**Background**

An operator of printing and winding lines runs its own machines and pays for their repairs. Its main drives need replacing with a force-ventilated asynchronous servo motor: horizontal, flange-mounted and with its own blower. The lines run long shifts, often at crawl speed under full torque.

**Goals**

- 38.4 kW: 125 N m continuous at 2,935 rpm, 500 N m for seconds, 5,000 rpm at most.
- 3,000 N of belt pull and a 15 kg pulley at the middle of the shaft end, with 15,000 h of bearing life at rated speed.
- Encoder and blower can be changed on the machine with hand tools, each within an hour.
- Works cost below €2,800.

**Constraints**

- Volume: 400 a year.
- Flange: IEC FF265, with a 230 mm spigot and four 14.5 mm holes on a 265 mm circle.
- Shaft end: plain, 38 mm k6 x 80 mm, M12 centre thread; the customer fits a clamping hub.
- Room: 750 mm behind the mounting face, cables not counted. From the shaft axis, 250 mm up, 140 mm down, 380 mm to one side and 140 mm to the other.
- Mass: 130 kg at most, the limit of the hoists on the lines.
- Supply: three-phase 360 V, 82 A from a servo inverter, and single-phase 230 V for auxiliaries. The existing power cables end in size 24B hoods and the signal cables in 17-pin M23 plugs. The inverter reads a 5 V, 2,048-line encoder and temperature sensors.
- Surroundings: indoors, up to 40 °C, some spray; protection IP23. Fingers must not reach moving parts.
- Maker: an electric-motor works with its own foundry. Its largest core press gives 125 tonnes. Apart from the core dies, no single tool may cost more than €20,000.

---

**What the brief asks of the machine**

Power is 125 N m x 307 rad/s = 38.4 kW. With four poles and about 100 Hz, 2,935 rpm means 2.2% slip. I expect about 3 kW of heat: 1.5 kW in the copper, 0.4 kW in the iron and 0.9 kW in the rotor. The load cases are 500 N m of peak torque, 3,000 N of belt pull with a 15 kg pulley 40 mm in front of the flange, and 5,000 rpm.

**Core, air and envelope**

1. *The core is the body.* The stator is a bare 220 mm square stack between two cast shields. A round core in a cast frame needs a third large casting with a long bore, which works against the cost aim. The square's corners also give room for four tie rods and eight air ducts.

2. *The blower stands on one side, at the rear.* On top it would reach 340 mm above the axis; the limit is 250. Behind the encoder cover, the blower and its junction box would add 152 mm and end 772 mm behind the flange, over the 750 allowed. It would also block the encoder. At the side it reaches 340 of 380 mm.

3. *Air runs from rear to front.* It enters the rear shield, passes the ducts and the air gap, and leaves the front shield downward and on the far side. The grille's slots are 6 mm wide and the side louvres open downward, for IP23. The inlet guard has 6 mm slots, and its outer face is 12 mm from the wheel.

**Turning 360 V into 500 N m**

4. *Stator.* It has 440 sheets of 0.5 mm M400-50A, with 36 slots. Each slot holds 60 wires of 1.25 mm. The teeth are 5.6 mm wide and the yoke at least 18.9 mm; at 12 mWb a pole they carry about 1.75 T and 1.5 T. The slots have liners of aramid paper and wedges of glass-epoxy laminate; with class F wire and resin, the winding stands 155 °C. The inverter is set to trip at 140 °C on the winding sensor, and the thermal switch opens at 150 °C. PET liners and phenolic wedges would limit the winding to about 120 °C, 30 K below the switch; should the inverter's trip fail, they could burn through with a risk of fire.

5. *Rotor.* It is 130 mm across in a 131 mm bore. The 28 bars and both end rings are cast in one pour of A356; separate bars would need 56 joints. A 1 mm bridge closes each slot. At 5,000 rpm a bar presses on it with 3.6 N per mm of length, about 11 MPa in bending.

6. *Torque path.* Three links are worked out at 500 N m:
   - Shaft, C45, at the 38 mm shoulder: 23 MPa bending and 46 MPa torsion, 84 MPa combined.
   - Core key, 16 x 10 x 200: 18.2 kN on 4 x 184 mm is 25 MPa.
   - Tie rods, M10: 35 N m on each nut gives about 17.5 kN. Four rods x 0.15 friction x 0.11 m hold about 1,150 N m.

**Belt pull and bearings**

7. *A 6309 in front, a 6208 at the rear.* The bearing centres are 497.5 mm apart and the pull acts 70.5 mm outside the front one. With the weight of pulley and rotor the front bearing carries 3.74 kN. At a catalogue rating of 53 kN that gives about 16,000 h at 2,935 rpm.

8. *The front bearing locates the shaft.* It sits between a shoulder and a screwed cap, so the shaft end keeps its place at the flange. The rear one slides against a wave spring as the motor warms.

9. *Air gap.* Belt pull bends a 50 mm shaft by about 0.05 mm between the bearings, a tenth of the 0.5 mm gap.

**Shields**

10. *Sand-cast A356.* Pressure dies for boxes over 220 mm square would exceed the tool limit. Iron weighs 2.7 times as much; with the two shields at an estimated 12 kg, it would add 20 kg and break the 130 kg limit. The inside walls of both have 1.6° of draft.

11. *Registers of 212 mm* centre the stator's end plates in both shields. The ducts start at a radius of 106.9 mm, just outside them.

**Blower**

12. *A bought external-rotor motor with a 140 mm wheel*, 230 V and 180 W. It needs 0.45 N m at 2,200 rpm, or 104 W. It hangs in a two-part cast scroll, and the whole unit is held to the rear shield by four M6 screws. A blanking plate shuts the matching window on the far side.

**Connections**

13. *The terminal box stands over the front shield*, so the six winding leads have only a short way up from the front coil end. Three 25 mm² leads run from the 24B connector to a board with six M8 studs, where three brass links set delta.

14. *Signals end at the encoder cover*, which carries the M23 socket. The winding sensor and thermal switch share one cable along the top, held by a clip; the temperature probe on the rear shield has its own. The blower cable runs from the box down to the junction box. Earth passes from the box to the front shield through serrated washers.

**Making**

- Both core sheets: progressive dies. The stator sheet has about 4 m of cut edge; x 0.5 mm x 400 MPa is 0.8 MN, inside the 125-tonne press.
- Shields, encoder cover, terminal box and lid, scroll halves: sand-cast, then milled.
- Cage: poured in a steel die around the rotor stack.
- Shaft: turned, keyway milled, seats ground.
- Stator end plates and bearing cap: laser-cut, drilled and turned. Shrink ring: turned from tube.
- Tie rods: cut from drawn wire, threads rolled.
- Sheet covers, guard, blower plates and links: laser-cut flat; the louvres are punched and formed.
- Gaskets: nitrile sheet, cut on steel-rule dies.
- Junction box and lid: injection-moulded in small two-part moulds.
- Bought: bearings, encoder, blower motor and wheel, connectors, terminal board, glands and sensors.

**Assembly**

1. Stack, weld, wind and impregnate the stator.
2. Shrink the cast rotor core and its ring on the shaft; balance with washers on the end rings' pegs.
3. Fit the cap, both bearings and the circlip.
4. Put the rotor in the front shield. The cap screws sit at a radius of 74 mm, so their heads clear the 65 mm rotor.
5. Lower the stator over it, screw in the rods, then add the spring, rear shield and nuts.
6. Fit the encoder and its cover.
7. Fit the terminal box, board, leads and connector.
8. Close the windows, then mount the blower, built beforehand, and its junction box.

**Service**

Four screws free the encoder cover. Then two screws, a clamp ring and the wires at the M23 socket free the encoder. The junction box stands about 85 mm in front of one upper blower screw, which therefore takes a short hex key.

**Check against the brief**

| Target | Verdict |
|---|---|
| 125 N m continuous at 2,935 rpm | To be tested; see cooling below |
| 500 N m peak | Met in shaft and key (at most 84 MPa, x 3 for the sharp shoulder, under normalised C45's 305 MPa) and rods (1,150 N m); the winding's peak torque is to be worked out, then tested |
| 5,000 rpm | To be tested in an overspeed run |
| 3,000 N belt pull, 15,000 h | Not yet shown: about 16,000 h by calculation for fatigue, a thin margin that 90 N more would use up; magnetic pull is still to be added and may call for a larger front bearing; the grease's life is to be tested |
| Room | Met: 643 of 750 mm behind the flange, 214 of 250 up, 120 of 140 down, 340 of 380 and 122 of 140 sideways |
| 130 kg | Met, 115 kg |
| IP23, finger safety | Openings met: 6 mm slots (12.5 allowed), 12 mm from the wheel (10 needed); spray to be tested |
| Flange, shaft end, supply, plugs | Met, except that 82 A needs a power factor of 0.81 (41.4 kW / 51.1 kVA), not yet worked out; the 222 mm flats interrupt the 230 mm spigot for about 30° on each side |
| Encoder and blower within an hour | To be tested |
| €2,800 | Not costed; the frameless core, sand castings and flat laser-cut covers serve it. Parts at 400 a year, and cage die and moulds against €20,000 each, need costing before release |

Weak spots still open:

- *Cooling.* The wheel's tip speed of 16 m/s gives some 310 Pa (1.2 x 16.1²). Through 3,000 mm² of duct that drives some 0.056 m³/s, which 3 kW warms by 45 K. From 40 °C it leaves at 85 °C, 55 K below the winding's trip. Whether the ducts pass the heat at that difference must be worked out; if not, they or the blower must grow. This is the first thing to test, at crawl speed too.
- *Rotor.* A356 conducts less well than pure aluminium, which raises slip and heat; by how much is to be calculated, with purer aluminium as the remedy. The bars run straight, so torque ripple needs measuring; skewed bars would cut it.
- *Front bearing.* Changing it means taking the motor off the machine and lifting off the stator; the operator is still to be asked whether that will do.

design.py (build123d, millimetres) builds the pieces and their assembly, and ends with product, the parts list, where each made piece names the folder of its shop programs. Its other words: bodies: what moves as one, the first standing still; joins: how the copies of a body hold; joints: a tree, each at 0 in the pose drawn; cables: drawn only; order: each copy with the way it comes from, and how far; show: about six seconds of the product at work; stands: false if it is held, hung or bolted down; mounted: what a wall, door or bench holds; in_place: wound, tied or threaded where it sits; yearly: how many are made in a year; spec: the ratings, loads, sizes and flows of such a product; drives: what moves each axis; tools: tool points with their payload. Part 1 of 2:

FILE: design.py
"""Force-ventilated asynchronous servo motor: shaft height 112, flange FF265, 38.4 kW, 125 N m, with side blower.

Pieces on the shaft's axis are built along their own z, with their x across the motor and their y upward.
"""

import math
from functools import cache

from build123d import *


axis_z = 120
NEAR, TOP, FAR, BOTTOM = 180, 90, 0, 270  # the four flats, as angles about the shaft
pitches = {3: 0.5, 4: 0.7, 5: 0.8, 6: 1, 8: 1.25, 10: 1.5, 12: 1.75}
clearances = {3: 3.4, 4: 4.5, 5: 5.5, 6: 6.6, 8: 9}
drill_angle = 140
lead_in = 0.8
draft_out, draft_in = 1.2, 1.6
cover_t = 2
gasket_t, gasket_gap = 1, 0.8

# Drive flange, IEC 60072 FF265; the flats cut its spigot
spigot_d, spigot_h, spigot_bore = 230, 4, 206
flange_pcd, flange_hole, flange_t, flange_r = 265, 14.5, 12, 18
dish_floor, dish_d, nose_d, nose_z = 15, 176, 126, 1

# Front shield
front_w, front_l, front_r = 222, 140, 12
neck_end, notch_at, notch_r, notch_flare = 37, 70, 20, 7
front_floor, front_step, front_room, neck_post = 25, 45, 102, 62
room_post, post_r, room_r = 76, 14, 6
front_hub_d, rib_w = 124, 18
outlet_l, outlet_w, outlet_r = 66, 132, 10
side_mid, side_l, side_w, side_r = 85, 96, 198, 5
side_screws = (84, 186)
slot_w, slot_pitch, slot_count, slot_bridge = 6, 10, 13, 6  # the slots underneath keep out a 12.5 ball (IP23)
louvre_w, louvre_h, louvre_pitch, louvre_count = 14, 8, 19, 7  # the side outlet's hoods shed spray (IP23)

# Stator: 36 slots, four poles, M400-50A sheet
stator_w, stator_bevel, stator_bore = 220, 28, 131
stack_l, sheet_t = 220, 0.5
sheets = round(stack_l / sheet_t)
plate_t, plate_bore = 11, 198
register_d, register_h, register_depth, register_play = 212, 3.5, 4, 0.08
rod_circle, rod_hole, rod_d, rod_shank = 248, 10.5, 10, 9
rod_grip, rod_thread, rod_proud = 20, 30, 2
duct_corners, duct_r = [(103, 38), (103, 73), (80, 73)], 3
stator_slots, slot_mouth, slot_lip, slot_neck, slot_root, slot_neck_w, slot_root_r = 36, 3, 66.5, 67.5, 88, 6.2, 2.5
slot_flank = 180 / stator_slots
liner_t, liner_cuff, wedge_t = 0.3, 4, 1.5
head_bore, head_d, head_gap, head_l, head_r = 139, 188, 8, 46, 10  # coil ends
stack_x = front_l + plate_t
rear_x = stack_x + stack_l + plate_t

# Rotor: 28 closed slots; the bars run straight
rotor_d, core_seat, core_fit = 130, 55, 0.05
bars, bar_top, bar_foot, bar_top_w, bar_foot_w = 28, 61, 47, 6, 4
ring_d, ring_bore, ring_l, ring_draft = 129, 86, 16, 3
pegs, peg_circle, peg_d, peg_l = 14, 108, 6, 8  # for balance washers
key_w, key_h, key_l, key_depth, key_play = 16, 10, 200, 6, 0.1  # DIN 6885 A
collar_d, collar_l, shrink_d, shrink_l, shrink_fit = 64, 12, 74, 16, 0.09

# Bearings: bore, outside, width, outside of the inner ring, bore of the outer ring
front_bearing = (45, 100, 25, 62, 86)  # 6309-2Z C3, located
rear_bearing = (40, 80, 18, 52, 69)  # 6208-2Z C3, floating
front_bearing_x, bearing_fit, float_play = 18, 0.01, 0.02
cap_z = front_bearing_x + front_bearing[2]
relief_d, relief_depth, shaft_gap = 88, 5, 0.5
cap_d, cap_t, cap_relief, cap_circle, cap_seat, cap_gap = 164, 8, 2, 148, 168, 1
clip_groove, clip_groove_w, clip_t, clip_d = 42.5, 1.85, 1.75, 52  # DIN 471 for 45
spring_d, spring_bore, spring_h = 79, 71, 4

# Shaft; its end is IEC 60072 38 k6 x 80, with the M12 thread of a DIN 332 centre but not its cone
end_d, end_l, centre_tap, centre_depth = 38, 80, 12, 28
front_body_d, rear_body_d, tail_d, encoder_seat = 54, 50, 30, 20

# Rear shield
rear_w, rear_l, rear_r, rear_stock = 228, 166, 27, 2
rear_floor, rear_room, rear_hub_d, rear_hub_z = 159, 104, 104, 135
pilot_d, pilot_h, nut_well, nut_well_depth = 210, 5, 24, 13
rear_bearing_x = rear_x + rear_floor - spring_h - rear_bearing[2]
hatch_mid, hatch_l, hatch_w, hatch_r = 96, 124, 130, 8
hatch_screws = (107, 112)
hatch_window = (84, 92)
inlet_mid, inlet_l, inlet_w, inlet_r = 77, 86, 84, 8
adapter_l, adapter_w, adapter_t, adapter_r = 124, 202, 6, 6
adapter_screws = (100, 186)
probe_z, probe_span, probe_tap, probe_depth = 136, 172, 8, 10

# Encoder and its cover
hood_x = rear_x + rear_l
hood_d, hood_l, hood_r, hood_end, hood_skim = 240, 72, 10, 7, 2
foot_t, foot_r, foot_screws = 14, 8, 202
pilot_play, seal_cord, seal_depth, seal_width = 0.25, 2, 1.5, 2.8
encoder_x = hood_x + pilot_h
encoder_d, encoder_gap, encoder_l, encoder_span, clamp_d, clamp_l = 76, 5, 34, 96, 34, 8
socket_at, socket_hole, socket_screws = (-58, 0), 20, 22.6  # M23 flange socket
hood_glands = [(35, 55), (66, 45)]
shaft_end_x = encoder_x + encoder_gap + encoder_l + clamp_l + 2

# Terminal box
box_x, box_l, box_w, box_h, box_r = 114, 208, 140, 78, 5
box_z = front_w / 2 + gasket_gap
box_wall, box_near_wall, box_floor, box_skim, box_post = 6, 9, 9, 2, (88, 47)
floor_pad = (166, 112)
lid_h, lid_wall, lid_bevel, lid_spot, lid_spot_depth = 20, 5, 1.5, 11, 0.5
lid_screws = (188, 108)
board_x, board_size, stud_pitch, stud_h = 92, (94, 56, 14), 32, 6  # six M8 studs
box_screws, lead_window, lead_slot, lead_y = (78, 100), (78, 84), 14, 35
link_w, link_t, coil_palm, line_palm, lug_l, lug_d = 18, 2.5, 2, 2.5, 32, 11
coil_lead_d, sensor_lead_d, sensor_holes = 7, 1.5, (-20, -12)
earth_at, strip_x, strip_ys = (153, 30), 178, (-6, 44)
blower_gland, sensor_gland, gland_spot = (-52, 23), (-15, 28), 1.5

# Power connector: size 24B bulkhead housing, insert screws at 104 x 27
plug_x, plug_z, plug_seat = 117, 151, 68.5
plug_l, plug_w, plug_h, plug_r = 156, 58, 27, 9
ear_at, ear_r, ear_h = (90, 20), 9, 18
plug_screws, plug_window, frame_screws = (130, 32), (112, 36), (104, 27)
frame_z, bay_pitch, insert_top, contact_back = 21, 19, 34, -4
power_bays, pilot_bay = (-2, -1, 0, 2), 1

# Blower: a scroll of three arcs (centre, radius) about a 140 wheel
fan_x, fan_y = 358, -221
scroll_arcs = [((-9, -2), 90), ((18, -2), 117), ((18, 14), 133)]
scroll_h, scroll_wall, scroll_r, scroll_draft, tongue_x, tongue_r = 49, 4, 5, 2, 53, 5
mouth_x = rear_x + inlet_mid - fan_x
mouth_y = -rear_w / 2 - adapter_t - gasket_gap - fan_y
mouth_l, mouth_w, mouth_t, mouth_r = 118, 124, 6, 5
mouth_screws = (104, 112)
lug_angles, lug_out, lug_r, lug_half, lug_t, lug_boss, boss_d, rib_r = (100, 204, 315), 5.5, 5, 28, 4, 12, 8.4, 3
seat_d, seat_play, seat_z, seat_under, seat_circle, seat_start = 134, 1, 47, 41, 122, 152
motor_hole, eye_d = 100, 112
fan_plate_t, fan_circle, fan_lead_hole, guard_t = 4, 44, 14, 3
guard_rings, guard_slot, guard_spoke, guard_spokes = (18, 26.5, 35, 43.5, 52), 6, 6, 6  # ISO 13857: slots of 6, 12 from the wheel
can_d, wheel_d, wheel_eye, wheel_top, wheel_foot, blades = 92, 140, 116, 30, -38, 36

# Blower junction box, parted on a slope
jbox_turn, jbox_l, jbox_w, jbox_h, jbox_r, jbox_wall, jbox_draft = -45, 80, 84, 51, 12, 2.5, 1
seam_high, seam_low, seam_run, lip_out, lip_h = 37, 17, 48, 3.5, 3
jbox_post, jbox_post_d, jbox_pilot, jbox_well = 34, 8, 2.8, 9
jbox_screws, jbox_opening, jbox_gland = (54, 58), 56, (-18, 20)


def tan(angle):
    return math.tan(math.radians(angle))


def polar(r, angle, centre=(0, 0)):
    return (centre[0] + r * math.cos(math.radians(angle)), centre[1] + r * math.sin(math.radians(angle)))


def ring_of(d, count, start=0):
    return [polar(d / 2, start + k * 360 / count) for k in range(count)]


def corners(size, centre=(0, 0)):
    return [(centre[0] + i * size[0] / 2, centre[1] + j * size[1] / 2) for i, j in ((1, 1), (-1, 1), (-1, -1), (1, -1))]


def flat(angle, width):
    """One of a shield's four flats: x runs along the shaft, z outward."""
    return Plane(origin=(*polar(width / 2, angle), 0), x_dir=(0, 0, 1), z_dir=(*polar(1, angle), 0))


def half_section(points):
    """An outline of (radius, z), to be revolved about z."""
    with BuildSketch(Plane.XZ) as s:
        with BuildLine():
            Polyline(*points, close=True)
        make_face()
    return s.sketch


def rounded(length, width, r, z=0, centre=(0, 0)):
    with BuildSketch(Plane.XY.offset(z)) as s:
        with Locations(centre):
            RectangleRounded(length, width, r)
    return s.sketch


def room(half, post, r, z, inset=0, near=0):
    """The inside of a casting with a post in each corner; near thickens the wall at -y."""
    (a, b), (p, q) = [(u - inset, v - inset) for u, v in (half, post)]
    with BuildSketch(Plane.XY.offset(z)) as s:
        Rectangle(2 * a, 2 * q)
        with Locations((0, near / 2)):
            Rectangle(2 * p, 2 * b - near)
        fillet([v for v in s.vertices() if abs(v.X) < p + 0.1 and abs(v.Y) < q + 0.1], r)
        fillet([v for v in s.vertices() if abs(v.X) > a - 0.1 or v.Y > b - 0.1 or v.Y < near - b + 0.1], min(room_r, r - 2))
    return s.sketch


def drill_depth(d, depth, pitch=None):
    """How deep the tap drill's full diameter goes under a thread."""
    return depth + 3 * (pitch or pitches[d])


def tap_drill(d, pitch=None):
    return round(d - (pitch or pitches[d]) + 0.001, 1)


@cache
def tapped(d, depth, pitch=None, drilled=None):
    """A blind tapped hole below z = 0, with the tap drill's run-on and point."""
    core, deep = tap_drill(d, pitch) / 2, drilled or drill_depth(d, depth, pitch)
    with BuildPart() as p:
        revolve(half_section([(0, 0), (d / 2, 0), (d / 2, -depth), (core, -depth), (core, -deep), (0, -deep - core / tan(drill_angle / 2))]), Axis.Z)
    return p.part


def seat(d, mouth, floor):
    """The half section of a bore from its mouth to its floor, with a lead-in."""
    step = math.copysign(lead_in, floor - mouth)
    return half_section([(0, mouth), (d / 2 + lead_in, mouth), (d / 2, mouth + step), (d / 2, floor), (0, floor)])


# ---------------------------------------------------------------- shields

side_tap, rod_tap, cap_tap = 10, rod_grip + 3, 13


def notches(reach=front_w / 2 + 10):
    """The four spanner recesses behind the flange holes."""
    flare = front_w / 2 - notch_flare + 2
    with BuildSketch(Plane.XY.offset(flange_t)) as s:
        with BuildSketch(mode=Mode.PRIVATE) as one:
            with BuildLine():
                Polyline((notch_at, notch_at + notch_r), (notch_at, flare))
                RadiusArc((notch_at, flare), (notch_at - notch_flare, flare + notch_flare), -notch_flare)
                Polyline((notch_at - notch_flare, flare + notch_flare), (notch_at - notch_flare, reach), (reach, reach), (reach, notch_at - notch_flare), (flare + notch_flare, notch_at - notch_flare))
                RadiusArc((flare + notch_flare, notch_at - notch_flare), (flare, notch_at), -notch_flare)
                Polyline((flare, notch_at), (notch_at + notch_r, notch_at))
                RadiusArc((notch_at + notch_r, notch_at), (notch_at, notch_at + notch_r), notch_r)
            make_face()
        with PolarLocations(0, 4):
            add(one.sketch)
    return s.sketch


def dish(nose=nose_z):
    """The half section of the flange's recess; nose is the face of the hub in its middle."""
    with BuildSketch(Plane.XZ) as s:
        with BuildLine():
            Polyline((0, -10), (spigot_bore / 2 + 1, -10), (spigot_bore / 2, -spigot_h), (spigot_bore / 2 - 1, 2), (dish_d / 2, dish_floor),
                     (nose_d / 2 + 3, dish_floor), (nose_d / 2 + (nose - nose_z) / 3, nose), (0, nose), close=True)
        make_face()
        fillet(s.vertices().filter_by_position(Axis.Y, dish_floor, dish_floor), 4)
    return s.sketch


@cache
def front_inside(past=0):
    """The room in the front shield as it is cast, with the bearing hub and its four ribs."""
    half, inset = (front_room, front_room), lambda z: (front_l - z) * tan(draft_in)
    with BuildPart() as p:
        loft([room(half, (neck_post, neck_post), 28, z, inset(z)) for z in (front_floor, front_step)])
        for z, grow in ((front_floor, 1), (front_step, 0)):
            with BuildSketch(Plane.XY.offset(z)) as hub:
                Circle(front_hub_d / 2 + grow)
                for angle in (45, -45):
                    Rectangle(front_w + 20, rib_w + 2 * grow, rotation=angle)
                fillet([v for v in hub.vertices() if math.hypot(v.X, v.Y) < front_hub_d], room_r)
        loft(mode=Mode.SUBTRACT)
        fillet(p.edges().group_by(Axis.Z)[0], 3)
        loft([room(half, (room_post, room_post), post_r, z, inset(z)) for z in (front_step, front_l + past)])
    return p.part


def make_front_shield():
    with BuildPart() as p:
        revolve(half_section([(0, 0), (spigot_d / 2, 0), (spigot_d / 2, lead_in - spigot_h), (spigot_d / 2 - lead_in, -spigot_h), (0, -spigot_h)]), Axis.Z)
        Box(front_w, front_w, 2 * spigot_h, mode=Mode.INTERSECT)
        extrude(rounded(front_w, front_w, flange_r), flange_t)
        extrude(rounded(front_w, front_w, front_r, flange_t), front_l - flange_t)
        extrude(notches(), neck_end - flange_t, dir=(0, 0, 1), mode=Mode.SUBTRACT)
        revolve(dish(), Axis.Z, mode=Mode.SUBTRACT)
        add(front_inside(), mode=Mode.SUBTRACT)
        with BuildSketch():
            with Locations(ring_of(flange_pcd, 4, 45)):
                Circle(flange_hole / 2)
        extrude(amount=flange_t, mode=Mode.SUBTRACT)
        # Register for the stator, seat of the cap, bearing bore and shaft passage
        revolve(seat(register_d, front_l, front_l - register_depth), Axis.Z, mode=Mode.SUBTRACT)
        with Locations((0, 0, front_step)):
            Hole(cap_seat / 2, front_step - cap_z)
        revolve(seat(front_bearing[1], cap_z, front_bearing_x), Axis.Z, mode=Mode.SUBTRACT)
        with Locations((0, 0, front_bearing_x)):
            Hole(relief_d / 2, relief_depth)
            Hole(front_bearing[0] / 2 + shaft_gap, front_bearing_x)
        with Locations([(*at, cap_z) for at in ring_of(cap_circle, 4, 45)]):
            add(tapped(6, cap_tap), mode=Mode.SUBTRACT)
        with Locations([(*at, front_l) for at in ring_of(rod_circle, 4, 45)]):
            add(tapped(rod_d, rod_tap), mode=Mode.SUBTRACT)
        # Three air windows, and the window for the winding leads
        for angle in (NEAR, FAR, BOTTOM):
            extrude(flat(angle, front_w) * rounded(outlet_l, outlet_w, outlet_r, centre=(side_mid, 0)), -14, mode=Mode.SUBTRACT)
            with Locations(flat(angle, front_w)), Locations(corners(side_screws, (side_mid, 0))):
                add(tapped(5, side_tap), mode=Mode.SUBTRACT)
        extrude(flat(TOP, front_w) * rounded(*lead_window, lead_slot / 2, centre=(board_x, 0)), -14, mode=Mode.SUBTRACT)
        with Locations(flat(TOP, front_w)), Locations(corners(box_screws, (board_x, 0))):
            Hole(3, 14)
    return p.part


adapter_tap, foot_tap, encoder_tap = 12, 13, 7


@cache
def rear_outside(start=0, end=rear_l):
    """The rear shield as it is cast; its rounded edges stay so."""
    with BuildPart() as p:
        grow = lambda z: (rear_l - z) * tan(draft_out)
        loft([rounded(*[rear_w + 2 * (rear_stock + grow(z))] * 2, rear_r + grow(z), z) for z in (start, end)])
    return p.part


@cache
def rear_inside(past=0, hub=rear_hub_z):
    with BuildPart() as p:
        loft([room((rear_room, rear_room), (room_post, room_post), post_r, z, z * tan(draft_in)) for z in (-past, rear_floor)])
        taper = lambda z: rear_hub_d / 2 + (z - rear_hub_z) * tan(4)
        revolve(half_section([(0, hub), (taper(hub), hub), (taper(rear_floor), rear_floor), (0, rear_floor)]), Axis.Z, mode=Mode.SUBTRACT)
        fillet(p.edges().group_by(Axis.Z)[-1], 4)
    return p.part


def make_rear_shield():
    top = rear_l + pilot_h
    with BuildPart() as p:
        add(rear_outside())
        Box(rear_w, rear_w, 2 * rear_l, mode=Mode.INTERSECT)
        revolve(half_section([(0, rear_l), (pilot_d / 2, rear_l), (pilot_d / 2, top - lead_in), (pilot_d / 2 - lead_in, top), (0, top)]), Axis.Z)
        add(rear_inside(), mode=Mode.SUBTRACT)
        revolve(seat(register_d, 0, register_depth), Axis.Z, mode=Mode.SUBTRACT)
        revolve(seat(rear_bearing[1] + float_play, rear_hub_z, rear_floor), Axis.Z, mode=Mode.SUBTRACT)
        Hole(tail_d / 2 + shaft_gap, top)
        with Locations([(*at, rear_l) for at in ring_of(rod_circle, 4, 45)]):
            Hole(rod_hole / 2, rear_l)
            Hole(nut_well / 2, nut_well_depth)
        with Locations([(*at, rear_l) for at in corners((foot_screws, foot_screws))]):
            add(tapped(6, foot_tap), mode=Mode.SUBTRACT)
        with Locations([(*at, top) for at in ring_of(encoder_span, 2, 90)]):
            add(tapped(4, encoder_tap), mode=Mode.SUBTRACT)
        # The blower goes on either side; the top has a service hatch and a thread on each side for the temperature probe
        for angle in (NEAR, FAR):
            extrude(flat(angle, rear_w) * rounded(inlet_l, inlet_w, inlet_r, centre=(inlet_mid, 0)), -16, mode=Mode.SUBTRACT)
            with Locations(flat(angle, rear_w)), Locations(corners(adapter_screws, (inlet_mid, 0))):
                add(tapped(6, adapter_tap), mode=Mode.SUBTRACT)
        extrude(flat(TOP, rear_w) * rounded(*hatch_window, inlet_r, centre=(hatch_mid, 0)), -16, mode=Mode.SUBTRACT)
        with Locations(flat(TOP, rear_w)):
            with Locations(corners(hatch_screws, (hatch_mid, 0))):
                Hole(3, 17)
            with Locations((probe_z, probe_span / 2), (probe_z, -probe_span / 2)):
                add(tapped(probe_tap, probe_depth), mode=Mode.SUBTRACT)
    return p.part


def cover(length, width, r, screws, d):
    with BuildSketch() as s:
        RectangleRounded(length, width, r)
        with Locations(corners(screws)):
            Circle(clearances[d] / 2, mode=Mode.SUBTRACT)
    return s.sketch


def make_side_cover():
    with BuildPart() as p:
        extrude(cover(side_l, side_w, side_r, side_screws, 5), cover_t)
    return p.part


def make_outlet_grille():
    with BuildPart() as p:
        with BuildSketch():
            add(cover(side_l, side_w, side_r, side_screws, 5))
            with GridLocations((outlet_l + slot_bridge) / 2, slot_pitch, 2, slot_count):
                SlotOverall((outlet_l - slot_bridge) / 2, slot_w, mode=Mode.SUBTRACT)
        extrude(amount=cover_t)
    return p.part


louvres = [(k - (louvre_count - 1) / 2) * louvre_pitch for k in range(louvre_count)]


def louvre_hood():
    """It is open toward -y and falls to its other three sides."""
    with BuildPart() as p:
        with BuildSketch(Plane.YZ):
            Polygon((-louvre_w / 2, 0), (louvre_w / 2, 0), (-louvre_w / 2, louvre_h), align=None)
        extrude(amount=outlet_l / 2, both=True)
        with BuildSketch(Plane.XZ):
            Trapezoid(outlet_l, louvre_h, 45, align=(Align.CENTER, Align.MIN))
        extrude(amount=louvre_w, both=True, mode=Mode.INTERSECT)
    return p.part


def make_louvre_cover():
    hood = louvre_hood()
    with BuildPart() as p:
        extrude(cover(side_l, side_w, side_r, side_screws, 5), cover_t)
        with Locations([(0, y, cover_t) for y in louvres]):
            add(hood)
        with Locations([(0, y, 0) for y in louvres]):
            add(hood, mode=Mode.SUBTRACT)
    return p.part


def make_hatch_cover():
    with BuildPart() as p:
        extrude(cover(hatch_l, hatch_w, hatch_r, hatch_screws, 6), cover_t)
    return p.part


def make_blanking_plate():
    with BuildPart() as p:
        extrude(cover(adapter_l, adapter_w, adapter_r, adapter_screws, 6), cover_t)
    return p.part


def make_blower_adapter():
    with BuildPart() as p:
        with BuildSketch():
            add(cover(adapter_l, adapter_w, adapter_r, adapter_screws, 6))
            RectangleRounded(inlet_l, inlet_w, inlet_r, mode=Mode.SUBTRACT)
        extrude(amount=adapter_t)
        with Locations(corners(mouth_screws)):
            Hole(2.5)
    return p.part


hood_mouth, hood_spot = 7, 0.5


@cache
def hood_casting(stock=0):
    """The encoder cover's pot and square foot; stock lies on the foot's face."""
    r, top = hood_d / 2, hood_l + hood_skim
    inner = lambda z: pilot_d / 2 - 1.5 - z * tan(draft_in)
    with BuildPart() as p:
        revolve(half_section([(0, -stock), (r + stock * tan(draft_out), -stock), (r - top * tan(draft_out), top), (0, top)]), Axis.Z)
        fillet(p.edges().group_by(Axis.Z)[-1], hood_r)
        loft([rounded(*[rear_w - 2 * z * tan(draft_out)] * 2, foot_r, z) for z in (-stock, foot_t)])
        with BuildSketch(Plane.XZ) as s:
            Polygon((0, -stock), (inner(-stock), -stock), (inner(hood_l - hood_end), hood_l - hood_end), (0, hood_l - hood_end), align=None)
            fillet(s.vertices().group_by(Axis.Y)[-1].sort_by(Axis.X)[-1], room_r)
        revolve(axis=Axis.Z, mode=Mode.SUBTRACT)
    return p.part


def make_encoder_cover():
    bore = (pilot_d + pilot_play) / 2
    with BuildPart() as p:
        add(hood_casting())
        split(bisect_by=Plane.XY.offset(hood_l), keep=Keep.BOTTOM)
        revolve(half_section([(0, 0), (bore + seal_depth, 0), (bore + seal_depth, seal_width), (bore, seal_width), (bore, hood_mouth), (0, hood_mouth)]), Axis.Z, mode=Mode.SUBTRACT)
        with Locations([(*at, foot_t) for at in corners((foot_screws, foot_screws))]):
            Hole(clearances[6] / 2, foot_t)
            Hole(6, hood_spot)
        with Locations((0, 0, hood_l)):
            with Locations(socket_at):
                Hole(socket_hole / 2, hood_end)
            with Locations(corners((socket_screws, socket_screws), socket_at)):
                Hole(1.5, hood_end)
            with Locations(hood_glands):
                Hole(6, hood_end)
    return p.part


# ---------------------------------------------------------------- stator

def ducts():
    """The corners of the eight air ducts that flank the tie rods."""
    pair = (duct_corners, [(y, x) for x, y in reversed(duct_corners)])
    return [[polar(math.hypot(x, y), math.degrees(math.atan2(y, x)) + turn) for x, y in duct] for turn in range(0, 360, 90) for duct in pair]


def stator_outline():
    with BuildSketch() as s:
        Rectangle(stator_w, stator_w)
        chamfer(s.vertices(), stator_bevel)
        for duct in ducts():
            with BuildSketch(mode=Mode.PRIVATE) as one:
                Polygon(*duct, align=None)
                fillet(one.vertices(), duct_r)
            add(one.sketch, mode=Mode.SUBTRACT)
        with Locations(ring_of(rod_circle, 4, 45)):
            Circle(rod_hole / 2, mode=Mode.SUBTRACT)
    return s.sketch


def slot_half(r, inset=0):
    """Half the slot's width at that radius, between parallel teeth."""
    return slot_neck_w / 2 + (r - slot_neck) * tan(slot_flank) - inset / math.cos(math.radians(slot_flank))


def slot_body(start, inset=0):
    root = slot_root - inset
    with BuildSketch() as s:
        Polygon((start, -slot_half(start, inset)), (root, -slot_half(root, inset)), (root, slot_half(root, inset)), (start, slot_half(start, inset)), align=None)
        fillet(s.vertices().group_by(Axis.X)[-1], slot_root_r - inset)
    return s.sketch


def make_stator_lamination():
    mouth, neck, inside = slot_mouth / 2, slot_neck_w / 2, stator_bore / 2 - 1
    with BuildPart() as p:
        with BuildSketch():
            add(stator_outline())
            Circle(stator_bore / 2, mode=Mode.SUBTRACT)
            body = slot_body(slot_neck)
            with PolarLocations(0, stator_slots):
                add(body, mode=Mode.SUBTRACT)
                Polygon((inside, -mouth), (slot_lip, -mouth), (slot_neck, -neck), (slot_neck, neck), (slot_lip, mouth), (inside, mouth), align=None, mode=Mode.SUBTRACT)
        extrude(amount=sheet_t)
    return p.part


def make_stator_plate():
    r, top = (register_d - register_play) / 2, plate_t + register_h
    with BuildPart() as p:
        extrude(stator_outline(), plate_t)
        revolve(half_section([(0, plate_t), (r, plate_t), (r, top - lead_in), (r - lead_in, top), (0, top)]), Axis.Z)
        Hole(plate_bore / 2, top)
    return p.part


def make_slot_liner():
    start = slot_neck + wedge_t
    with BuildPart() as p:
        with BuildSketch(Plane.XY.offset(-liner_cuff)):
            add(slot_body(start))
            add(slot_body(start - 1, liner_t), mode=Mode.SUBTRACT)
        extrude(amount=stack_l + 2 * liner_cuff)
    return p.part


def make_slot_wedge():
    with BuildPart() as p:
        with BuildSketch(Plane.XY.offset(-liner_cuff)):
            with Locations((slot_neck + wedge_t / 2, 0)):
                Rectangle(wedge_t, slot_neck_w - 0.2)
        extrude(amount=stack_l + 2 * liner_cuff)
    return p.part


def make_winding():
    with BuildPart() as p:
        bundle = slot_body(slot_neck + wedge_t, liner_t)
        with BuildSketch(Plane.XY.offset(-head_gap - head_r)):
            with PolarLocations(0, stator_slots):
                add(bundle)
        extrude(amount=stack_l + 2 * (head_gap + head_r))
        with BuildSketch(Plane.XZ):
            with Locations([((head_d + head_bore) / 4, z) for z in (-head_gap - head_l / 2, stack_l + head_gap + head_l / 2)]):
                RectangleRounded((head_d - head_bore) / 2, head_l, head_r)
        revolve(axis=Axis.Z)
    return p.part


rod_x = front_l - rod_grip
rod_l = round(hood_x - nut_well_depth + 10.4 + rod_proud - rod_x)


def make_tie_rod():
    big, small = rod_d / 2, rod_shank / 2
    with BuildPart() as p:
        revolve(half_section([(0, 0), (big, 0), (big, rod_thread), (small, rod_thread), (small, rod_l - rod_thread), (big, rod_l - rod_thread), (big, rod_l), (0, rod_l)]), Axis.Z)
    return p.part


# ---------------------------------------------------------------- rotor

def bar():
    with BuildSketch() as s:
        lean = math.degrees(math.asin((bar_top_w - bar_foot_w) / 2 / (bar_top - bar_foot)))
        top, foot = [[polar(w / 2, way * (90 + lean), (r, 0)) for way in (1, -1)] for r, w in ((bar_top, bar_top_w), (bar_foot, bar_foot_w))]
        with BuildLine():
            ThreePointArc(top[0], (bar_top + bar_top_w / 2, 0), top[1])
            Line(top[1], foot[1])
            ThreePointArc(foot[1], (bar_foot - bar_foot_w / 2, 0), foot[0])
            Line(foot[0], top[0])
        make_face()
    return s.sketch


key_top = core_seat / 2 - key_depth + key_h + 0.3


def rotor_outline():
    with BuildSketch() as s:
        Circle(rotor_d / 2)
        Circle(core_seat / 2, mode=Mode.SUBTRACT)
        Rectangle(key_w + key_play, key_top, align=(Align.CENTER, Align.MIN), mode=Mode.SUBTRACT)
        slot = bar()
        with PolarLocations(0, bars):
            add(slot, mode=Mode.SUBTRACT)
    return s.sketch


def make_rotor_lamination():
    with BuildPart() as p:
        extrude(rotor_outline(), sheet_t)
    return p.part


def make_cage():
    lean = ring_l * tan(ring_draft)
    with BuildPart() as p:
        revolve(half_section([(ring_bore / 2, 0), (ring_d / 2, 0), (ring_d / 2 - lean, -ring_l), (ring_bore / 2 + lean, -ring_l)]), Axis.Z)
        with Locations([(*at, -ring_l) for at in ring_of(peg_circle, pegs)]):
            Cone(peg_d / 2 - 0.5, peg_d / 2, peg_l, align=(Align.CENTER, Align.CENTER, Align.MAX))
        mirror(about=Plane.XY.offset(stack_l / 2))
        slot = bar()
        with BuildSketch():
            with PolarLocations(0, bars):
                add(slot)
        extrude(amount=stack_l, dir=(0, 0, 1))
    return p.part


shrink_x = stack_x + stack_l
key_x = stack_x + stack_l / 2
# Each step of the shaft: diameter, and where it ends
shaft_steps = [(end_d, 0), (front_bearing[0] + bearing_fit, cap_z), (front_body_d, stack_x - collar_l), (collar_d, stack_x),
               (core_seat + core_fit, shrink_x + shrink_l + 2), (rear_body_d, rear_bearing_x), (rear_bearing[0] + bearing_fit, rear_bearing_x + rear_bearing[2] + 1),
               (tail_d, encoder_x + 1), (encoder_seat - 0.02, shaft_end_x)]
# The circlip's groove, and a run-out for the grinding wheel at three shoulders: diameter, start, width
runout_w, runout = 2, 0.6
shaft_grooves = [(clip_groove, front_bearing_x - clip_groove_w, clip_groove_w), (front_bearing[0] - runout, cap_z - runout_w, runout_w),
                 (core_seat - runout, stack_x, runout_w), (rear_bearing[0] - runout, rear_bearing_x, runout_w)]


def shaft_profile(stocks=(0,) * len(shaft_steps)):
    """(radius, z) from the drive end to the tail, with that stock on each step; every step has a lead-in on its outer corner."""
    points, start = [], -end_l
    sizes = [0, *(d for d, _ in shaft_steps), 0]
    for before, (d, end), after, s in zip(sizes, shaft_steps, sizes[2:], stocks):
        points += [(d / 2 - lead_in, start), (d / 2 + s, start + lead_in + s)] if before < d else [(d / 2 + s, start)]
        points += [(d / 2 + s, end - lead_in - s), (d / 2 - lead_in, end)] if after < d else [(d / 2 + s, end)]
        start = end
    return points


def make_shaft():
    with BuildPart() as p:
        revolve(half_section([(0, -end_l), *shaft_profile(), (0, shaft_end_x)]), Axis.Z)
        for d, z, width in shaft_grooves:
            revolve(half_section([(d / 2, z), (collar_d, z), (collar_d, z + width), (d / 2, z + width)]), Axis.Z, mode=Mode.SUBTRACT)
        with Locations(Location((0, 0, -end_l), (180, 0, 0))):
            add(tapped(centre_tap, centre_depth), mode=Mode.SUBTRACT)
        with BuildSketch(flat(TOP, core_seat - 2 * key_depth)):
            with Locations((key_x, 0)):
                SlotOverall(key_l, key_w)
        extrude(amount=key_h, mode=Mode.SUBTRACT)
    return p.part


shrink_bore = core_seat + core_fit - shrink_fit


def make_shrink_ring():
    with BuildPart() as p:
        with BuildSketch():
            Circle(shrink_d / 2)
            Circle(shrink_bore / 2, mode=Mode.SUBTRACT)
        extrude(amount=shrink_l)
        chamfer(p.edges().filter_by(GeomType.CIRCLE), lead_in)
    return p.part


def make_bearing_cap():
    bore = front_body_d / 2 + cap_gap
    with BuildPart() as p:
        revolve(half_section([(relief_d / 2, 0), (cap_d / 2, 0), (cap_d / 2, cap_t), (bore, cap_t), (bore, cap_relief), (relief_d / 2, cap_relief)]), Axis.Z)
        with Locations(ring_of(cap_circle, 4, 45)):
            Hole(clearances[6] / 2)
    return p.part


# ---------------------------------------------------------------- terminal box

lid_tap = 12
board_at, plug_at = (board_x - box_x, 0), (plug_x - box_x, plug_z - box_z)
strip_screws = [(strip_x - box_x, y) for y in strip_ys]
plug_wall = Plane(origin=(plug_at[0], -plug_seat, plug_at[1]), x_dir=(1, 0, 0), z_dir=(0, -1, 0))
gland_wall = Plane(origin=(box_l / 2 - gland_spot, 0, 0), x_dir=(0, 1, 0), z_dir=(1, 0, 0))


def box_room(z, inset=0):
    return room((box_l / 2 - box_wall, box_w / 2 - box_wall), box_post, 5, z, inset, box_near_wall - box_wall)


@cache
def box_casting(stock=0):
    with BuildPart() as p:
        loft([rounded(*(size - 2 * (box_h - z) * tan(draft_out) for size in (box_l, box_w)), box_r, z) for z in (-stock, box_h + stock)])
        with BuildPart(mode=Mode.SUBTRACT) as inside:
            loft([box_room(z, (box_h - z) * tan(draft_in)) for z in (box_floor + box_skim, box_h + stock)])
            fillet(inside.edges().group_by(Axis.Z)[0], 3)
    return p.part


def plug_outline(grow=0):
    """The connector's foot with its two locking ears."""
    with BuildSketch() as s:
        RectangleRounded(plug_l + 2 * grow, plug_w + 2 * grow, plug_r + grow)
        for way in (1, -1):
            with Locations((way * (ear_at[0] - 10), way * ear_at[1])):
                SlotCenterToCenter(20, 2 * (ear_r + grow))
    return s.sketch


def make_terminal_box():
    with BuildPart() as p:
        add(box_casting())
        extrude(rounded(*floor_pad, 10, box_floor), 2 * box_skim, mode=Mode.SUBTRACT)
        with BuildSketch():
            with Locations([(board_at[0], way * lead_y) for way in (1, -1)]):
                SlotOverall(lead_window[0], lead_slot)
            with Locations(corners(box_screws, board_at)):
                Circle(clearances[6] / 2)
            with Locations(ring_of(stud_pitch, 2)), Locations(board_at):
                Circle(3)
            with Locations((earth_at[0] - box_x, earth_at[1])):
                Circle(4)
            with Locations(strip_screws):
                Circle(2)
        extrude(amount=box_floor, mode=Mode.SUBTRACT)
        with Locations([(*at, box_h) for at in corners(lid_screws)]):
            add(tapped(5, lid_tap), mode=Mode.SUBTRACT)
        # Seat and opening for the connector
        with BuildSketch(plug_wall):
            with Locations((0, -plug_at[1] / 2)):
                Rectangle(2 * box_l, plug_w + plug_at[1] + 2)
        extrude(amount=3, mode=Mode.SUBTRACT)
        extrude(plug_wall * rounded(*plug_window, 6), -box_near_wall - 1, mode=Mode.SUBTRACT)
        with Locations(plug_wall), Locations(corners(plug_screws)):
            Hole(2, box_near_wall + 1)
        # Spot-faced threads M16 x 1.5 and M12 x 1.5 for the glands
        with BuildSketch(gland_wall):
            for at, d in ((blower_gland, 16), (sensor_gland, 12)):
                with Locations(at):
                    Circle(d / 2 + 4)
        extrude(amount=3, mode=Mode.SUBTRACT)
        with Locations(gland_wall):
            with Locations(blower_gland):
                add(tapped(16, 11, 1.5, 18), mode=Mode.SUBTRACT)
            with Locations(sensor_gland):
                Hole(6, box_wall + 2)
    return p.part


@cache
def lid_casting(stock=0):
    with BuildPart() as p:
        levels = ((-stock, 0), (lid_h - lid_bevel, 0), (lid_h, lid_bevel))
        loft([rounded(*(size - 2 * (z * tan(draft_out) + bevel) for size in (box_l, box_w)), box_r - bevel, z) for z, bevel in levels], ruled=True)
        with BuildPart(mode=Mode.SUBTRACT) as inside:
            loft([room((box_l / 2 - box_wall, box_w / 2 - box_wall), box_post, 5, z, z * tan(2 * draft_in)) for z in (-stock, lid_h - lid_wall)])
            fillet(inside.edges().group_by(Axis.Z)[-1], 3)
    return p.part


def make_terminal_lid():
    with BuildPart() as p:
        add(lid_casting())
        with Locations([(*at, lid_h) for at in corners(lid_screws)]):
            Hole(clearances[5] / 2, lid_h)
            Hole(lid_spot / 2, lid_spot_depth)
    return p.part


def make_lid_gasket():
    with BuildPart() as p:
        with BuildSketch():
            add(cover(box_l - 1, box_w - 1, box_r, lid_screws, 5))
            add(box_room(0), mode=Mode.SUBTRACT)
        extrude(amount=gasket_t)
    return p.part


def make_box_gasket():  # it is also the grommet of the winding's leads
    start, end = box_x - box_l / 2 + 3, front_l
    with BuildPart() as p:
        with BuildSketch():
            with Locations(((start + end) / 2 - board_x, 0)):
                RectangleRounded(end - start, box_w - 5, box_r)
            with GridLocations(stud_pitch, 2 * lead_y, 3, 2):
                Circle(coil_lead_d / 2, mode=Mode.SUBTRACT)
            with Locations([(x, lead_y) for x in sensor_holes]):
                Circle(sensor_lead_d + 0.25, mode=Mode.SUBTRACT)
            with Locations(corners(box_screws)):
                Circle(clearances[6] / 2, mode=Mode.SUBTRACT)
        extrude(amount=gasket_t)
    return p.part


def make_connector_gasket():
    with BuildPart() as p:
        with BuildSketch():
            add(cover(plug_l, plug_w, plug_r, plug_screws, 4))
            RectangleRounded(*plug_window, 6, mode=Mode.SUBTRACT)
        extrude(amount=gasket_t)
    return p.part


def make_delta_link():
    with BuildPart() as p:
        with BuildSketch():
            SlotCenterToCenter(stud_pitch, link_w, rotation=90)
            with Locations(ring_of(stud_pitch, 2, 90)):
                Circle(clearances[8] / 2, mode=Mode.SUBTRACT)
        extrude(amount=link_t)
    return p.part


# ---------------------------------------------------------------- blower

def scroll_outline(z, inset, end):
    """The spiral and its outlet duct, which ends at y = end."""
    (c1, r1), (c2, r2), (c3, r3) = [(c, r - inset) for c, r in scroll_arcs]
    x = tongue_x + inset
    tongue = (x, c1[1] + math.sqrt(r1 ** 2 - (x - c1[0]) ** 2))
    with BuildSketch(Plane.XY.offset(z)) as s:
        with BuildLine():
            ThreePointArc(tongue, polar(r1, 120, c1), polar(r1, 180, c1))
            ThreePointArc(polar(r2, 180, c2), polar(r2, 225, c2), polar(r2, 270, c2))
            ThreePointArc(polar(r3, 270, c3), polar(r3, 315, c3), polar(r3, 0, c3))
            Polyline(polar(r3, 0, c3), (c3[0] + r3, end), (x, end), tongue)
        make_face()
        fillet(s.vertices().sort_by_distance((*tongue, 0))[0], tongue_r + inset)
    return s.sketch


lugs = [polar(r + lug_out, angle, c) for (c, r), angle in zip(scroll_arcs, lug_angles)]
mouth_face = Plane(origin=(mouth_x, mouth_y, 0), x_dir=(1, 0, 0), z_dir=(0, 1, 0))


@cache
def scroll_casting(boss, stock=0):
    """Half a scroll, with its outlet still shut; boss is the height of the screw bosses on its seam."""
    lean, back = lambda z: z * tan(scroll_draft), mouth_y - mouth_t
    with BuildPart() as p:
        loft([scroll_outline(z, lean(z), back + 2) for z in (-stock, scroll_h)])
        fillet([e for e in p.edges().group_by(Axis.Z)[-1] if e.center().Y < back + 1], scroll_r)
        # Outlet flange
        with BuildPart() as flange:
            for z in (-stock, mouth_w / 2):
                with BuildSketch(Plane.XY.offset(z)):
                    front = mouth_y + (stock and stock + (mouth_w / 2 - z) * tan(draft_out))
                    rear = back - (mouth_w / 2 - z) * tan(draft_out)
                    with Locations((mouth_x, (front + rear) / 2)):
                        Rectangle(mouth_l - 2 * z * tan(draft_out), front - rear)
            loft()
            fillet(flange.edges().group_by(Axis.Z)[-1].filter_by(Axis.Y), mouth_r)
        # A webbed lug with a boss or a rib at each seam screw
        for (c, r), angle in zip(scroll_arcs, lug_angles):
            with BuildPart(mode=Mode.PRIVATE) as lug:
                for z in (-stock, lug_t):
                    with BuildSketch(Plane.XY.offset(z)) as web:
                        foot = math.sqrt((r - 2) ** 2 - lug_half ** 2)
                        Polygon((foot, -lug_half), (r + lug_out + lug_r + 0.6 - lean(2 * z), 0), (foot, lug_half), align=None)
                        fillet(web.vertices().sort_by(Axis.X)[-1], lug_r)
                loft()
                if boss > lug_t:
                    for z in (lug_t, boss):
                        with BuildSketch(Plane.XY.offset(z)), Locations((r + lug_out / 2, 0)):
                            SlotCenterToCenter(lug_out, boss_d - 2 * lean(z - lug_t))
                    loft()
                else:
                    with Locations((r - 2, 0, lug_t)):
                        Cone(rib_r + 0.4, rib_r - 0.6, scroll_h - lug_t - scroll_r / 2, align=(Align.CENTER, Align.CENTER, Align.MIN))
            with Locations(Location((*c, 0), angle)):
                add(lug.part)
        with BuildPart(mode=Mode.SUBTRACT) as inside:
            loft([scroll_outline(z, scroll_wall + lean(z), back - lean(z)) for z in (-stock, scroll_h - scroll_wall)])
            fillet([e for e in inside.edges().group_by(Axis.Z)[-1] if e.center().Y < back - 3], 3)
            with Locations((0, 0, seat_under)):
                Cone(seat_d / 2 + 1, seat_d / 2 + 6, scroll_h - seat_under, align=(Align.CENTER, Align.CENTER, Align.MIN), mode=Mode.SUBTRACT)
    return p.part


mouth_cut = (inlet_l - 2, inlet_w - 2, inlet_r, 10)
mouth_seat = mouth_t + (mouth_w - mouth_screws[1] + clearances[5]) / 2 * tan(draft_out)


def scroll_half(boss, opening):
    with BuildPart() as p:
        add(scroll_casting(boss))
        with Locations((0, 0, scroll_h)):
            Hole((seat_d + seat_play) / 2, scroll_h - seat_z)
        Hole(opening / 2, seat_z)
        with Locations([(*at, seat_z) for at in ring_of(seat_circle, 3, seat_start)]):
            Hole(2, seat_z - seat_under)
        extrude(mouth_face * rounded(*mouth_cut[:3]), -mouth_cut[3], mode=Mode.SUBTRACT)
        with Locations(mouth_face), Locations(corners(mouth_screws)):
            Hole(clearances[5] / 2, mouth_t + 1)
    return p.part


def make_upper_scroll():
    with BuildPart() as p:
        add(scroll_half(lug_t, motor_hole))
        with Locations(lugs):
            Hole(clearances[4] / 2, lug_t)
    return p.part


def make_lower_scroll():
    with BuildPart() as p:
        add(scroll_half(lug_boss, eye_d))
        with Locations(lugs):
            Hole(2, lug_boss)
        mirror(about=Plane.XY, mode=Mode.REPLACE)
    return p.part


def turned_by(points, angle):
    return [polar(math.hypot(x, y), math.degrees(math.atan2(y, x)) + angle) for x, y in points]


jbox_feet = turned_by(corners(jbox_screws), jbox_turn)


def seat_disc():
    with BuildSketch() as s:
        Circle(seat_d / 2)
        with Locations(ring_of(seat_circle, 3, seat_start)):
            Circle(clearances[4] / 2, mode=Mode.SUBTRACT)
    return s.sketch


def make_blower_plate():
    with BuildPart() as p:
        extrude(seat_disc(), fan_plate_t)
        Hole(fan_lead_hole / 2)
        with Locations(ring_of(fan_circle, 4)):
            Hole(clearances[4] / 2)
        with Locations(jbox_feet):
            Hole(2)
    return p.part


def make_inlet_guard():
    with BuildPart() as p:
        with BuildSketch():
            add(seat_disc())
            for r in guard_rings:
                gap = math.degrees((guard_slot + guard_spoke) / 2 / r)
                with PolarLocations(0, guard_spokes, seat_start):
                    SlotArc(Edge.make_circle(r, start_angle=gap, end_angle=360 / guard_spokes - gap), guard_slot, mode=Mode.SUBTRACT)
        extrude(amount=guard_t)
    return p.part


def make_blower_gasket():
    with BuildPart() as p:
        with BuildSketch():
            add(cover(mouth_l, mouth_w, mouth_r, mouth_screws, 5))
            RectangleRounded(inlet_l, inlet_w, inlet_r, mode=Mode.SUBTRACT)
        extrude(amount=gasket_t)
    return p.part


def seam_band(low, high, reach=100):
    """All that lies between two heights measured from the junction box's sloping seam."""
    seam = [(-reach, seam_high), (-seam_run / 2, seam_high), (seam_run / 2, seam_low), (reach, seam_low)]
    with BuildPart() as p:
        with BuildSketch(Plane.XZ):
            Polygon(*[(x, z + low) for x, z in seam], *[(x, z + high) for x, z in reversed(seam)], align=None)
        extrude(amount=reach, both=True)
    return p.part


def jbox_taper(start, end, inset=0):
    """A rounded cup of the junction box's plan, which widens from start toward end."""
    with BuildPart() as p:
        grow = lambda z: abs(z - start) * tan(jbox_draft) - inset
        loft([rounded(jbox_l + 2 * grow(z), jbox_w + 2 * grow(z), jbox_r + grow(z), z) for z in (start, end)])
    return p.part


def jbox_lip(low, high):
    with BuildPart() as p:
        extrude(rounded(jbox_l + 2 * lip_out, jbox_w + 2 * lip_out, jbox_r + lip_out), jbox_h)
        add(seam_band(low, high), mode=Mode.INTERSECT)
    return p.part


jbox_posts = [(-jbox_post, seam_high), (jbox_post, seam_low)]


@cache
def jbox_inside():
    """What the core forms in the junction box: its room, the floor's holes and the pilots in the two posts."""
    with BuildPart() as p:
        add(jbox_taper(jbox_wall, jbox_h, jbox_wall))
        fillet(p.edges().group_by(Axis.Z)[0], 1.5)
        for x, top in jbox_posts:
            for z in (0, top):
                with BuildSketch(Plane.XY.offset(z)), Locations((x + math.copysign(5, x), 0)):
                    SlotCenterToCenter(10, jbox_post_d + 2 * (top - z) * tan(jbox_draft))
            loft(mode=Mode.SUBTRACT)
            with Locations((x, 0, top)):
                Cone(jbox_pilot / 2 - 0.1, jbox_pilot / 2, 11, align=(Align.CENTER, Align.CENTER, Align.MAX))
        with BuildSketch():
            Circle(jbox_opening / 2)
            with Locations(corners(jbox_screws)):
                Circle(clearances[4] / 2)
        extrude(amount=jbox_wall)
    return p.part


@cache
def jbox_outside():
    with BuildPart() as p:
        add(jbox_taper(0, jbox_h))
        fillet(p.edges().group_by(Axis.Z)[0], 3)
        add(seam_band(-100, 0), mode=Mode.INTERSECT)
        add(jbox_lip(-lip_h, 0))
        for x, top in jbox_posts:
            with Locations((x, 0, 0)):
                Cone(2.4, 2, top - 13.5, align=(Align.CENTER, Align.CENTER, Align.MIN), mode=Mode.SUBTRACT)
    return p.part


jbox_gland_wall = Plane(origin=(-jbox_l / 2 - jbox_gland[1] * tan(jbox_draft), *jbox_gland), x_dir=(0, 1, 0), z_dir=(-1, 0, -tan(jbox_draft)))


def make_junction_box():
    with BuildPart() as p:
        add(jbox_outside())
        add(jbox_inside(), mode=Mode.SUBTRACT)
        with Locations(jbox_gland_wall):
            Hole(8.1, jbox_wall + 1)
    return p.part


def jbox_wells(grow):
    """The two recesses in the lid in which its screws sit."""
    with BuildPart() as p:
        for x, seam in jbox_posts:
            for z in (seam + lip_h - grow * 1.2, jbox_h + 1):
                with BuildSketch(Plane.XY.offset(z)), Locations((x + math.copysign(10, x), 0)):
                    SlotCenterToCenter(20, jbox_well + 2 * grow + 2 * (z - seam) * tan(jbox_draft))
            loft()
    return p.part


@cache
def jlid_inside():
    with BuildPart() as p:
        add(jbox_taper(jbox_h - jbox_wall, 0, jbox_wall - 0.5))
        fillet(p.edges().group_by(Axis.Z)[-1], 1.5)
        add(jbox_wells(jbox_wall), mode=Mode.SUBTRACT)
        for x, seam in jbox_posts:
            with Locations((x, 0, seam)):
                Cylinder(2, lip_h, align=(Align.CENTER, Align.CENTER, Align.MIN))
    return p.part


@cache
def jlid_outside():
    with BuildPart() as p:
        add(jbox_taper(jbox_h, 0, -0.5))
        fillet(p.edges().group_by(Axis.Z)[-1], 3)
        add(seam_band(0, 100), mode=Mode.INTERSECT)
        add(jbox_lip(0, lip_h))
        add(jbox_wells(0), mode=Mode.SUBTRACT)
    return p.part


def make_junction_lid():
    with BuildPart() as p:
        add(jlid_outside())
        add(jlid_inside(), mode=Mode.SUBTRACT)
    return p.part


# ---------------------------------------------------------------- bought parts

UP = (Align.CENTER, Align.CENTER, Align.MIN)
DOWN = (Align.CENTER, Align.CENTER, Align.MAX)
# Head diameter, head height, and the size of the key
screw_heads = {"ISO4762": {3: (5.5, 3, 2.5), 4: (7, 4, 3), 5: (8.5, 5, 4), 6: (10, 6, 5), 8: (13, 8, 6)},
               "ISO7380": {4: (7.6, 2.2, 2.5), 5: (9.5, 2.75, 3)}, "ISO7045": {3: (5.6, 2.4, 2.8), 5: (9.5, 3.7, 4.6)}, "TAPPING": {3.5: (6.6, 2.9, 3.6)}}


@cache
def make_screw(standard, d, length):
    across, high, key = screw_heads[standard][d]
    with BuildPart() as p:
        Cylinder(across / 2, high, align=UP)
        fillet(p.edges().group_by(Axis.Z)[-1], high * {"ISO4762": 0.1, "ISO7380": 0.8}.get(standard, 0.55))
        Cylinder(d / 2, length, align=DOWN)
        chamfer(p.edges().group_by(Axis.Z)[0], d / 10)
        with BuildSketch(Plane.XY.offset(high)):
            if standard in ("ISO4762", "ISO7380"):
                RegularPolygon(key / 2, 6, major_radius=False)
            else:
                Rectangle(key, key / 4)
                Rectangle(key / 4, key)
        extrude(amount=-0.55 * high, mode=Mode.SUBTRACT)
    return p.part


def make_nut(d, flats, high):
    with BuildPart() as p:
        with BuildSketch():
            RegularPolygon(flats / 2, 6, major_radius=False)
            Circle(d / 2, mode=Mode.SUBTRACT)
        extrude(amount=high)
    return p.part


def make_washer(bore, d, high):
    with BuildPart() as p:
        Cylinder(d / 2, high, align=UP)
        Hole(bore / 2)
    return p.part


def ball_row(bearing, play=0):
    bore, d, width, _, _ = bearing
    with BuildPart() as p:
        with Locations((0, 0, width / 2)):
            Torus((bore + d) / 4, 0.31 * (d - bore) / 2 + play)
    return p.part


def make_inner_ring(bearing):
    bore, _, width, land, _ = bearing
    with BuildPart() as p:
        add(make_washer(bore, land, width))
        chamfer(p.edges().filter_by(GeomType.CIRCLE).group_by(SortBy.RADIUS)[0], 1)
        add(ball_row(bearing, 0.03), mode=Mode.SUBTRACT)
    return p.part


def make_outer_ring(bearing):
    """With the balls and the two shields."""
    _, d, width, land, bore = bearing
    with BuildPart() as p:
        revolve(half_section([(land / 2 + 0.1, 1), (bore / 2, 1), (bore / 2, 0), (d / 2 - 1, 0), (d / 2, 1), (d / 2, width - 1), (d / 2 - 1, width),
                              (bore / 2, width), (bore / 2, width - 1), (land / 2 + 0.1, width - 1)]), Axis.Z)
        add(ball_row(bearing))
    return p.part


def make_circlip():
    with BuildPart() as p:
        with BuildSketch():
            Circle(clip_d / 2)
            with Locations((0, clip_groove / 2 + 3.5)):
                RectangleRounded(16, 7, 2)
            Circle(clip_groove / 2, mode=Mode.SUBTRACT)
            Rectangle(3, clip_d, align=(Align.CENTER, Align.MIN), mode=Mode.SUBTRACT)
            with Locations([(x, clip_groove / 2 + 3.5) for x in (-4.5, 4.5)]):
                Circle(1.25, mode=Mode.SUBTRACT)
        extrude(amount=clip_t)
    return p.part


def make_key():
    with BuildPart() as p:
        with BuildSketch():
            SlotOverall(key_l, key_w)
        extrude(amount=key_h)
    return p.part


def make_o_ring():
    with BuildPart() as p:
        Torus((pilot_d + seal_cord) / 2, seal_cord / 2)
    return p.part


def make_encoder():
    """The housing, on the spring foot that keeps it from turning."""
    with BuildPart() as p:
        with BuildSketch():
            SlotCenterToCenter(encoder_span, 14, rotation=90)
            Circle(encoder_d / 2 - 6)
            Circle(encoder_d / 2 - 14, mode=Mode.SUBTRACT)
            with Locations(ring_of(encoder_span, 2, 90)):
                Circle(clearances[4] / 2, mode=Mode.SUBTRACT)
        extrude(amount=0.8)
        with Locations(ring_of(encoder_d - 20, 2)):
            Cylinder(3.5, encoder_gap, align=UP)
        with Locations((0, 0, encoder_gap)):
            Cylinder(encoder_d / 2, encoder_l, align=UP)
        fillet(p.edges().group_by(Axis.Z)[-1], 2)
        with Locations((encoder_d / 2, 0, encoder_gap + encoder_l / 2)):
            Cylinder(6, 12, rotation=(0, 90, 0))
        Hole(encoder_seat / 2 + 3.1, encoder_gap + encoder_l)
    return p.part


def make_encoder_hub():
    """The hollow shaft with its slit clamp ring."""
    top = encoder_gap + encoder_l + 0.5
    with BuildPart() as p:
        revolve(half_section([(encoder_seat / 2, 1), (encoder_seat / 2 + 3, 1), (encoder_seat / 2 + 3, top), (clamp_d / 2, top), (clamp_d / 2, top + clamp_l), (encoder_seat / 2, top + clamp_l)]), Axis.Z)
        with Locations((0, clamp_d / 2, top)):
            Box(1.2, clamp_d, clamp_l, align=UP, mode=Mode.SUBTRACT)
        with Locations(Location((6, encoder_seat / 2 + 3.5, top + clamp_l / 2), (0, 90, 0))):
            Cylinder(2.75, 7, align=UP)
    return p.part


def make_signal_socket():
    with BuildPart() as p:
        with BuildSketch():
            RectangleRounded(29, 29, 3)
            with Locations(corners((socket_screws, socket_screws))):
                Circle(1.6, mode=Mode.SUBTRACT)
        extrude(amount=2.5)
        revolve(half_section([(0, -10), (9.9, -10), (9.9, 0), (10.5, 0), (10.5, 10), (11.5, 10), (11.5, 21), (9.5, 21), (9.5, 9), (0, 9)]), Axis.Z)
        with Locations([(*at, 9) for at in (*ring_of(13, 11), *ring_of(6, 5), (0, 0))]):
            Cylinder(0.5, 7, align=UP)
    return p.part


@cache
def make_gland(d, cable):
    flats, top = d + 3, d + 11
    with BuildPart() as p:
        Cylinder(d / 2, 8, align=DOWN)
        Cylinder(d / 2 + 1, top, align=UP)
        fillet(p.edges().group_by(Axis.Z)[-1], 3)
        for z, high in ((0, 4), (7, top - 12)):
            with BuildSketch(Plane.XY.offset(z)):
                RegularPolygon(flats / 2, 6, major_radius=False)
            extrude(amount=high)
        Hole(cable / 2, top)
    return p.part


probe_h = 22


def make_probe():
    with BuildPart() as p:
        Cylinder(probe_tap / 2, 8, align=DOWN)
        with BuildSketch():
            RegularPolygon(5, 6, major_radius=False)
        extrude(amount=5)
        revolve(half_section([(0, 5), (4.5, 5), (4.5, 10), (5.5, 10), (5.5, probe_h - 3), (2.5, probe_h), (0, probe_h)]), Axis.Z)
    return p.part


clip_reach, clip_loop, clip_foot = 16, 3.1, 1.5


def make_cable_clip():
    with BuildPart() as p:
        with BuildSketch(Plane.YZ):
            with Locations((-clip_reach, clip_loop + clip_foot)):
                Circle(clip_loop + clip_foot)
                Circle(clip_loop, mode=Mode.SUBTRACT)
            with Locations((-clip_reach, 0)):
                Rectangle(clip_reach + 7, clip_foot, align=(Align.MIN, Align.MIN))
        extrude(amount=6, both=True)
        Hole(clearances[6] / 2)
    return p.part


studs = [(i * stud_pitch, j * stud_pitch / 2) for j in (-1, 1) for i in (-1, 0, 1)]
stud_l, board_seat = 21, 7

def make_terminal_board():
    high = board_size[2]
    with BuildPart() as p:
        extrude(rounded(*board_size[:2], 6), high)
        with Locations([(*at, high) for at in ring_of(stud_pitch, 2)]):
            Hole(6, high - board_seat)
            Hole(clearances[6] / 2, high)
        with Locations([(*at, high) for at in studs]):
            Cylinder(9, stud_h - 3, align=UP)
    return p.part


def make_terminal_stud():
    with BuildPart() as p:
        with BuildSketch():
            RegularPolygon(7, 6, major_radius=False)
        extrude(amount=-3)
        Cylinder(4, stud_l, align=UP)
        chamfer(p.edges().group_by(Axis.Z)[-1], 0.6)
    return p.part


coil_reach, coil_drop = lead_y - stud_pitch / 2, 15


def make_coil_lug():
    """Angled tube lug for 10 mm2; its barrel points down."""
    with BuildPart() as p:
        with BuildSketch():
            with Locations((0, coil_reach / 2 - 1.5)):
                SlotOverall(coil_reach + 12, 15, rotation=90)
            Circle(4.2, mode=Mode.SUBTRACT)
        extrude(amount=coil_palm)
        with Locations((0, coil_reach, 0)):
            Cylinder(4.5, coil_drop, align=DOWN)
    return p.part


def make_line_lug():
    """Straight tube lug for 25 mm2; its barrel points along -y."""
    with BuildPart() as p:
        with BuildSketch():
            Circle(8)
            Rectangle(lug_d, 16, align=(Align.CENTER, Align.MAX))
            Circle(4.2, mode=Mode.SUBTRACT)
        extrude(amount=line_palm)
        with BuildSketch(Plane.XZ.offset(13)), Locations((0, lug_d / 2)):
            Circle(lug_d / 2 - 0.2)
        extrude(amount=lug_l - 13)
    return p.part


strip_foot, strip_mid, strip_h, strip_pitch = 2, 22, 14, 7


def make_terminal_strip():
    """Four poles; its foot is screwed down at the origin, and the wires enter along x."""
    with BuildPart() as p:
        with Locations((0, -4)):
            Box(9, 17, strip_foot, align=UP)
        with Locations((0, -strip_mid)):
            Box(13, 4 * strip_pitch + 2, strip_h, align=UP)
        Hole(clearances[4] / 2)
        with Locations((0, -strip_mid, strip_h)), GridLocations(0, strip_pitch, 1, 4):
            Hole(2, 3)
    return p.part


capacitor_size = (20, 38, 30)


def make_capacitor():
    with BuildPart() as p:
        with Locations((0, -4)):
            Box(9, 17, strip_foot, align=UP)
        extrude(rounded(*capacitor_size[:2], 2, centre=(1.5, -27)), capacitor_size[2])
        Hole(clearances[4] / 2)
    return p.part


def make_winding_sensor():
    with BuildPart() as p:
        extrude(rounded(16, 8, 3), 4)
    return p.part


plug_floor = 4


def make_connector_housing():
    with BuildPart() as p:
        extrude(rounded(plug_l, plug_w, plug_r), 5)
        extrude(rounded(plug_l - 4, plug_w - 5, plug_r - 2), plug_h)
        for z in (8, 15):
            extrude(rounded(plug_l, plug_w, plug_r, z), 4)
        with BuildSketch():
            add(plug_outline())
            RectangleRounded(plug_l - 6, plug_w - 7, plug_r - 3, mode=Mode.SUBTRACT)
            for way in (1, -1):
                with Locations((0, way * plug_w / 2)):
                    Rectangle(plug_l - 2 * plug_r, 12, mode=Mode.SUBTRACT)
                with Locations((way * plug_l / 2, -way * ear_r)):
                    Rectangle(2 * plug_r + 1, plug_w - 2 * ear_r + 2, mode=Mode.SUBTRACT)
        extrude(amount=ear_h)
        with Locations([(way * ear_at[0], way * ear_at[1], ear_h) for way in (1, -1)]):
            Hole(3, 12)
        extrude(rounded(plug_l - 10, plug_w - 11, plug_r - 4, plug_floor), plug_h, mode=Mode.SUBTRACT)
        extrude(rounded(*plug_window, 6), plug_floor, mode=Mode.SUBTRACT)
        with BuildSketch(Plane.XY.offset(plug_floor)):
            with Locations(corners((frame_screws[0], frame_screws[1] + 7.5))):
                RectangleRounded(8, 15, 3)
        extrude(amount=frame_z - plug_floor)
        with Locations(corners(plug_screws)):
            Hole(clearances[4] / 2, plug_floor)
        with Locations([(*at, frame_z) for at in corners(frame_screws)]):
            Hole(1.5, 10)
    return p.part


frame_t, insert_size = 5, (5 * bay_pitch + 1, 27)


def make_connector_frame():
    with BuildPart() as p:
        with BuildSketch(Plane.XY.offset(frame_z)):
            RectangleRounded(frame_screws[0] + 8, frame_screws[1] + 7, 3)
            with Locations((-6, -18)):
                RectangleRounded(58, 8, 3)
            with Locations((-4, 19)):
                RectangleRounded(46, 8, 2)
            with Locations((36, 18)):
                RectangleRounded(10, 6, 1)
            RectangleRounded(*insert_size, 6, mode=Mode.SUBTRACT)
            with Locations(corners(frame_screws)):
                Circle(clearances[3] / 2, mode=Mode.SUBTRACT)
            with Locations((-30, -18), (18, -18)):
                Circle(1.6, mode=Mode.SUBTRACT)
        extrude(amount=frame_t)
    return p.part


bay_floor, pin_spots = 20, corners((7, 12), (pilot_bay * bay_pitch, 0))


def make_connector_insert():
    with BuildPart() as p:
        extrude(rounded(*insert_size, 6, 2), insert_top - 2)
        with BuildSketch(Plane.XY.offset(bay_floor)):
            RectangleRounded(insert_size[0] - 4, insert_size[1] - 4, 4)
            with GridLocations(bay_pitch, 0, 4, 1):
                Rectangle(1.6, insert_size[1], mode=Mode.SUBTRACT)
        extrude(amount=insert_top, mode=Mode.SUBTRACT)
        with Locations([(k * bay_pitch, 0) for k in power_bays]):
            Hole(6, insert_top)
        with Locations(pin_spots):
            Hole(1.25, insert_top)
    return p.part


def make_power_contact():
    with BuildPart() as p:
        revolve(half_section([(0, contact_back), (6, contact_back), (6, bay_floor + 3), (4.75, bay_floor + 4), (4.75, insert_top - 1), (3.2, insert_top - 1), (3.2, bay_floor + 4), (0, bay_floor + 4)]), Axis.Z)
    return p.part


def make_pilot_contact():
    with BuildPart() as p:
        Cylinder(1.25, insert_top - 4, align=UP)
        fillet(p.edges().group_by(Axis.Z)[-1], 1)
    return p.part
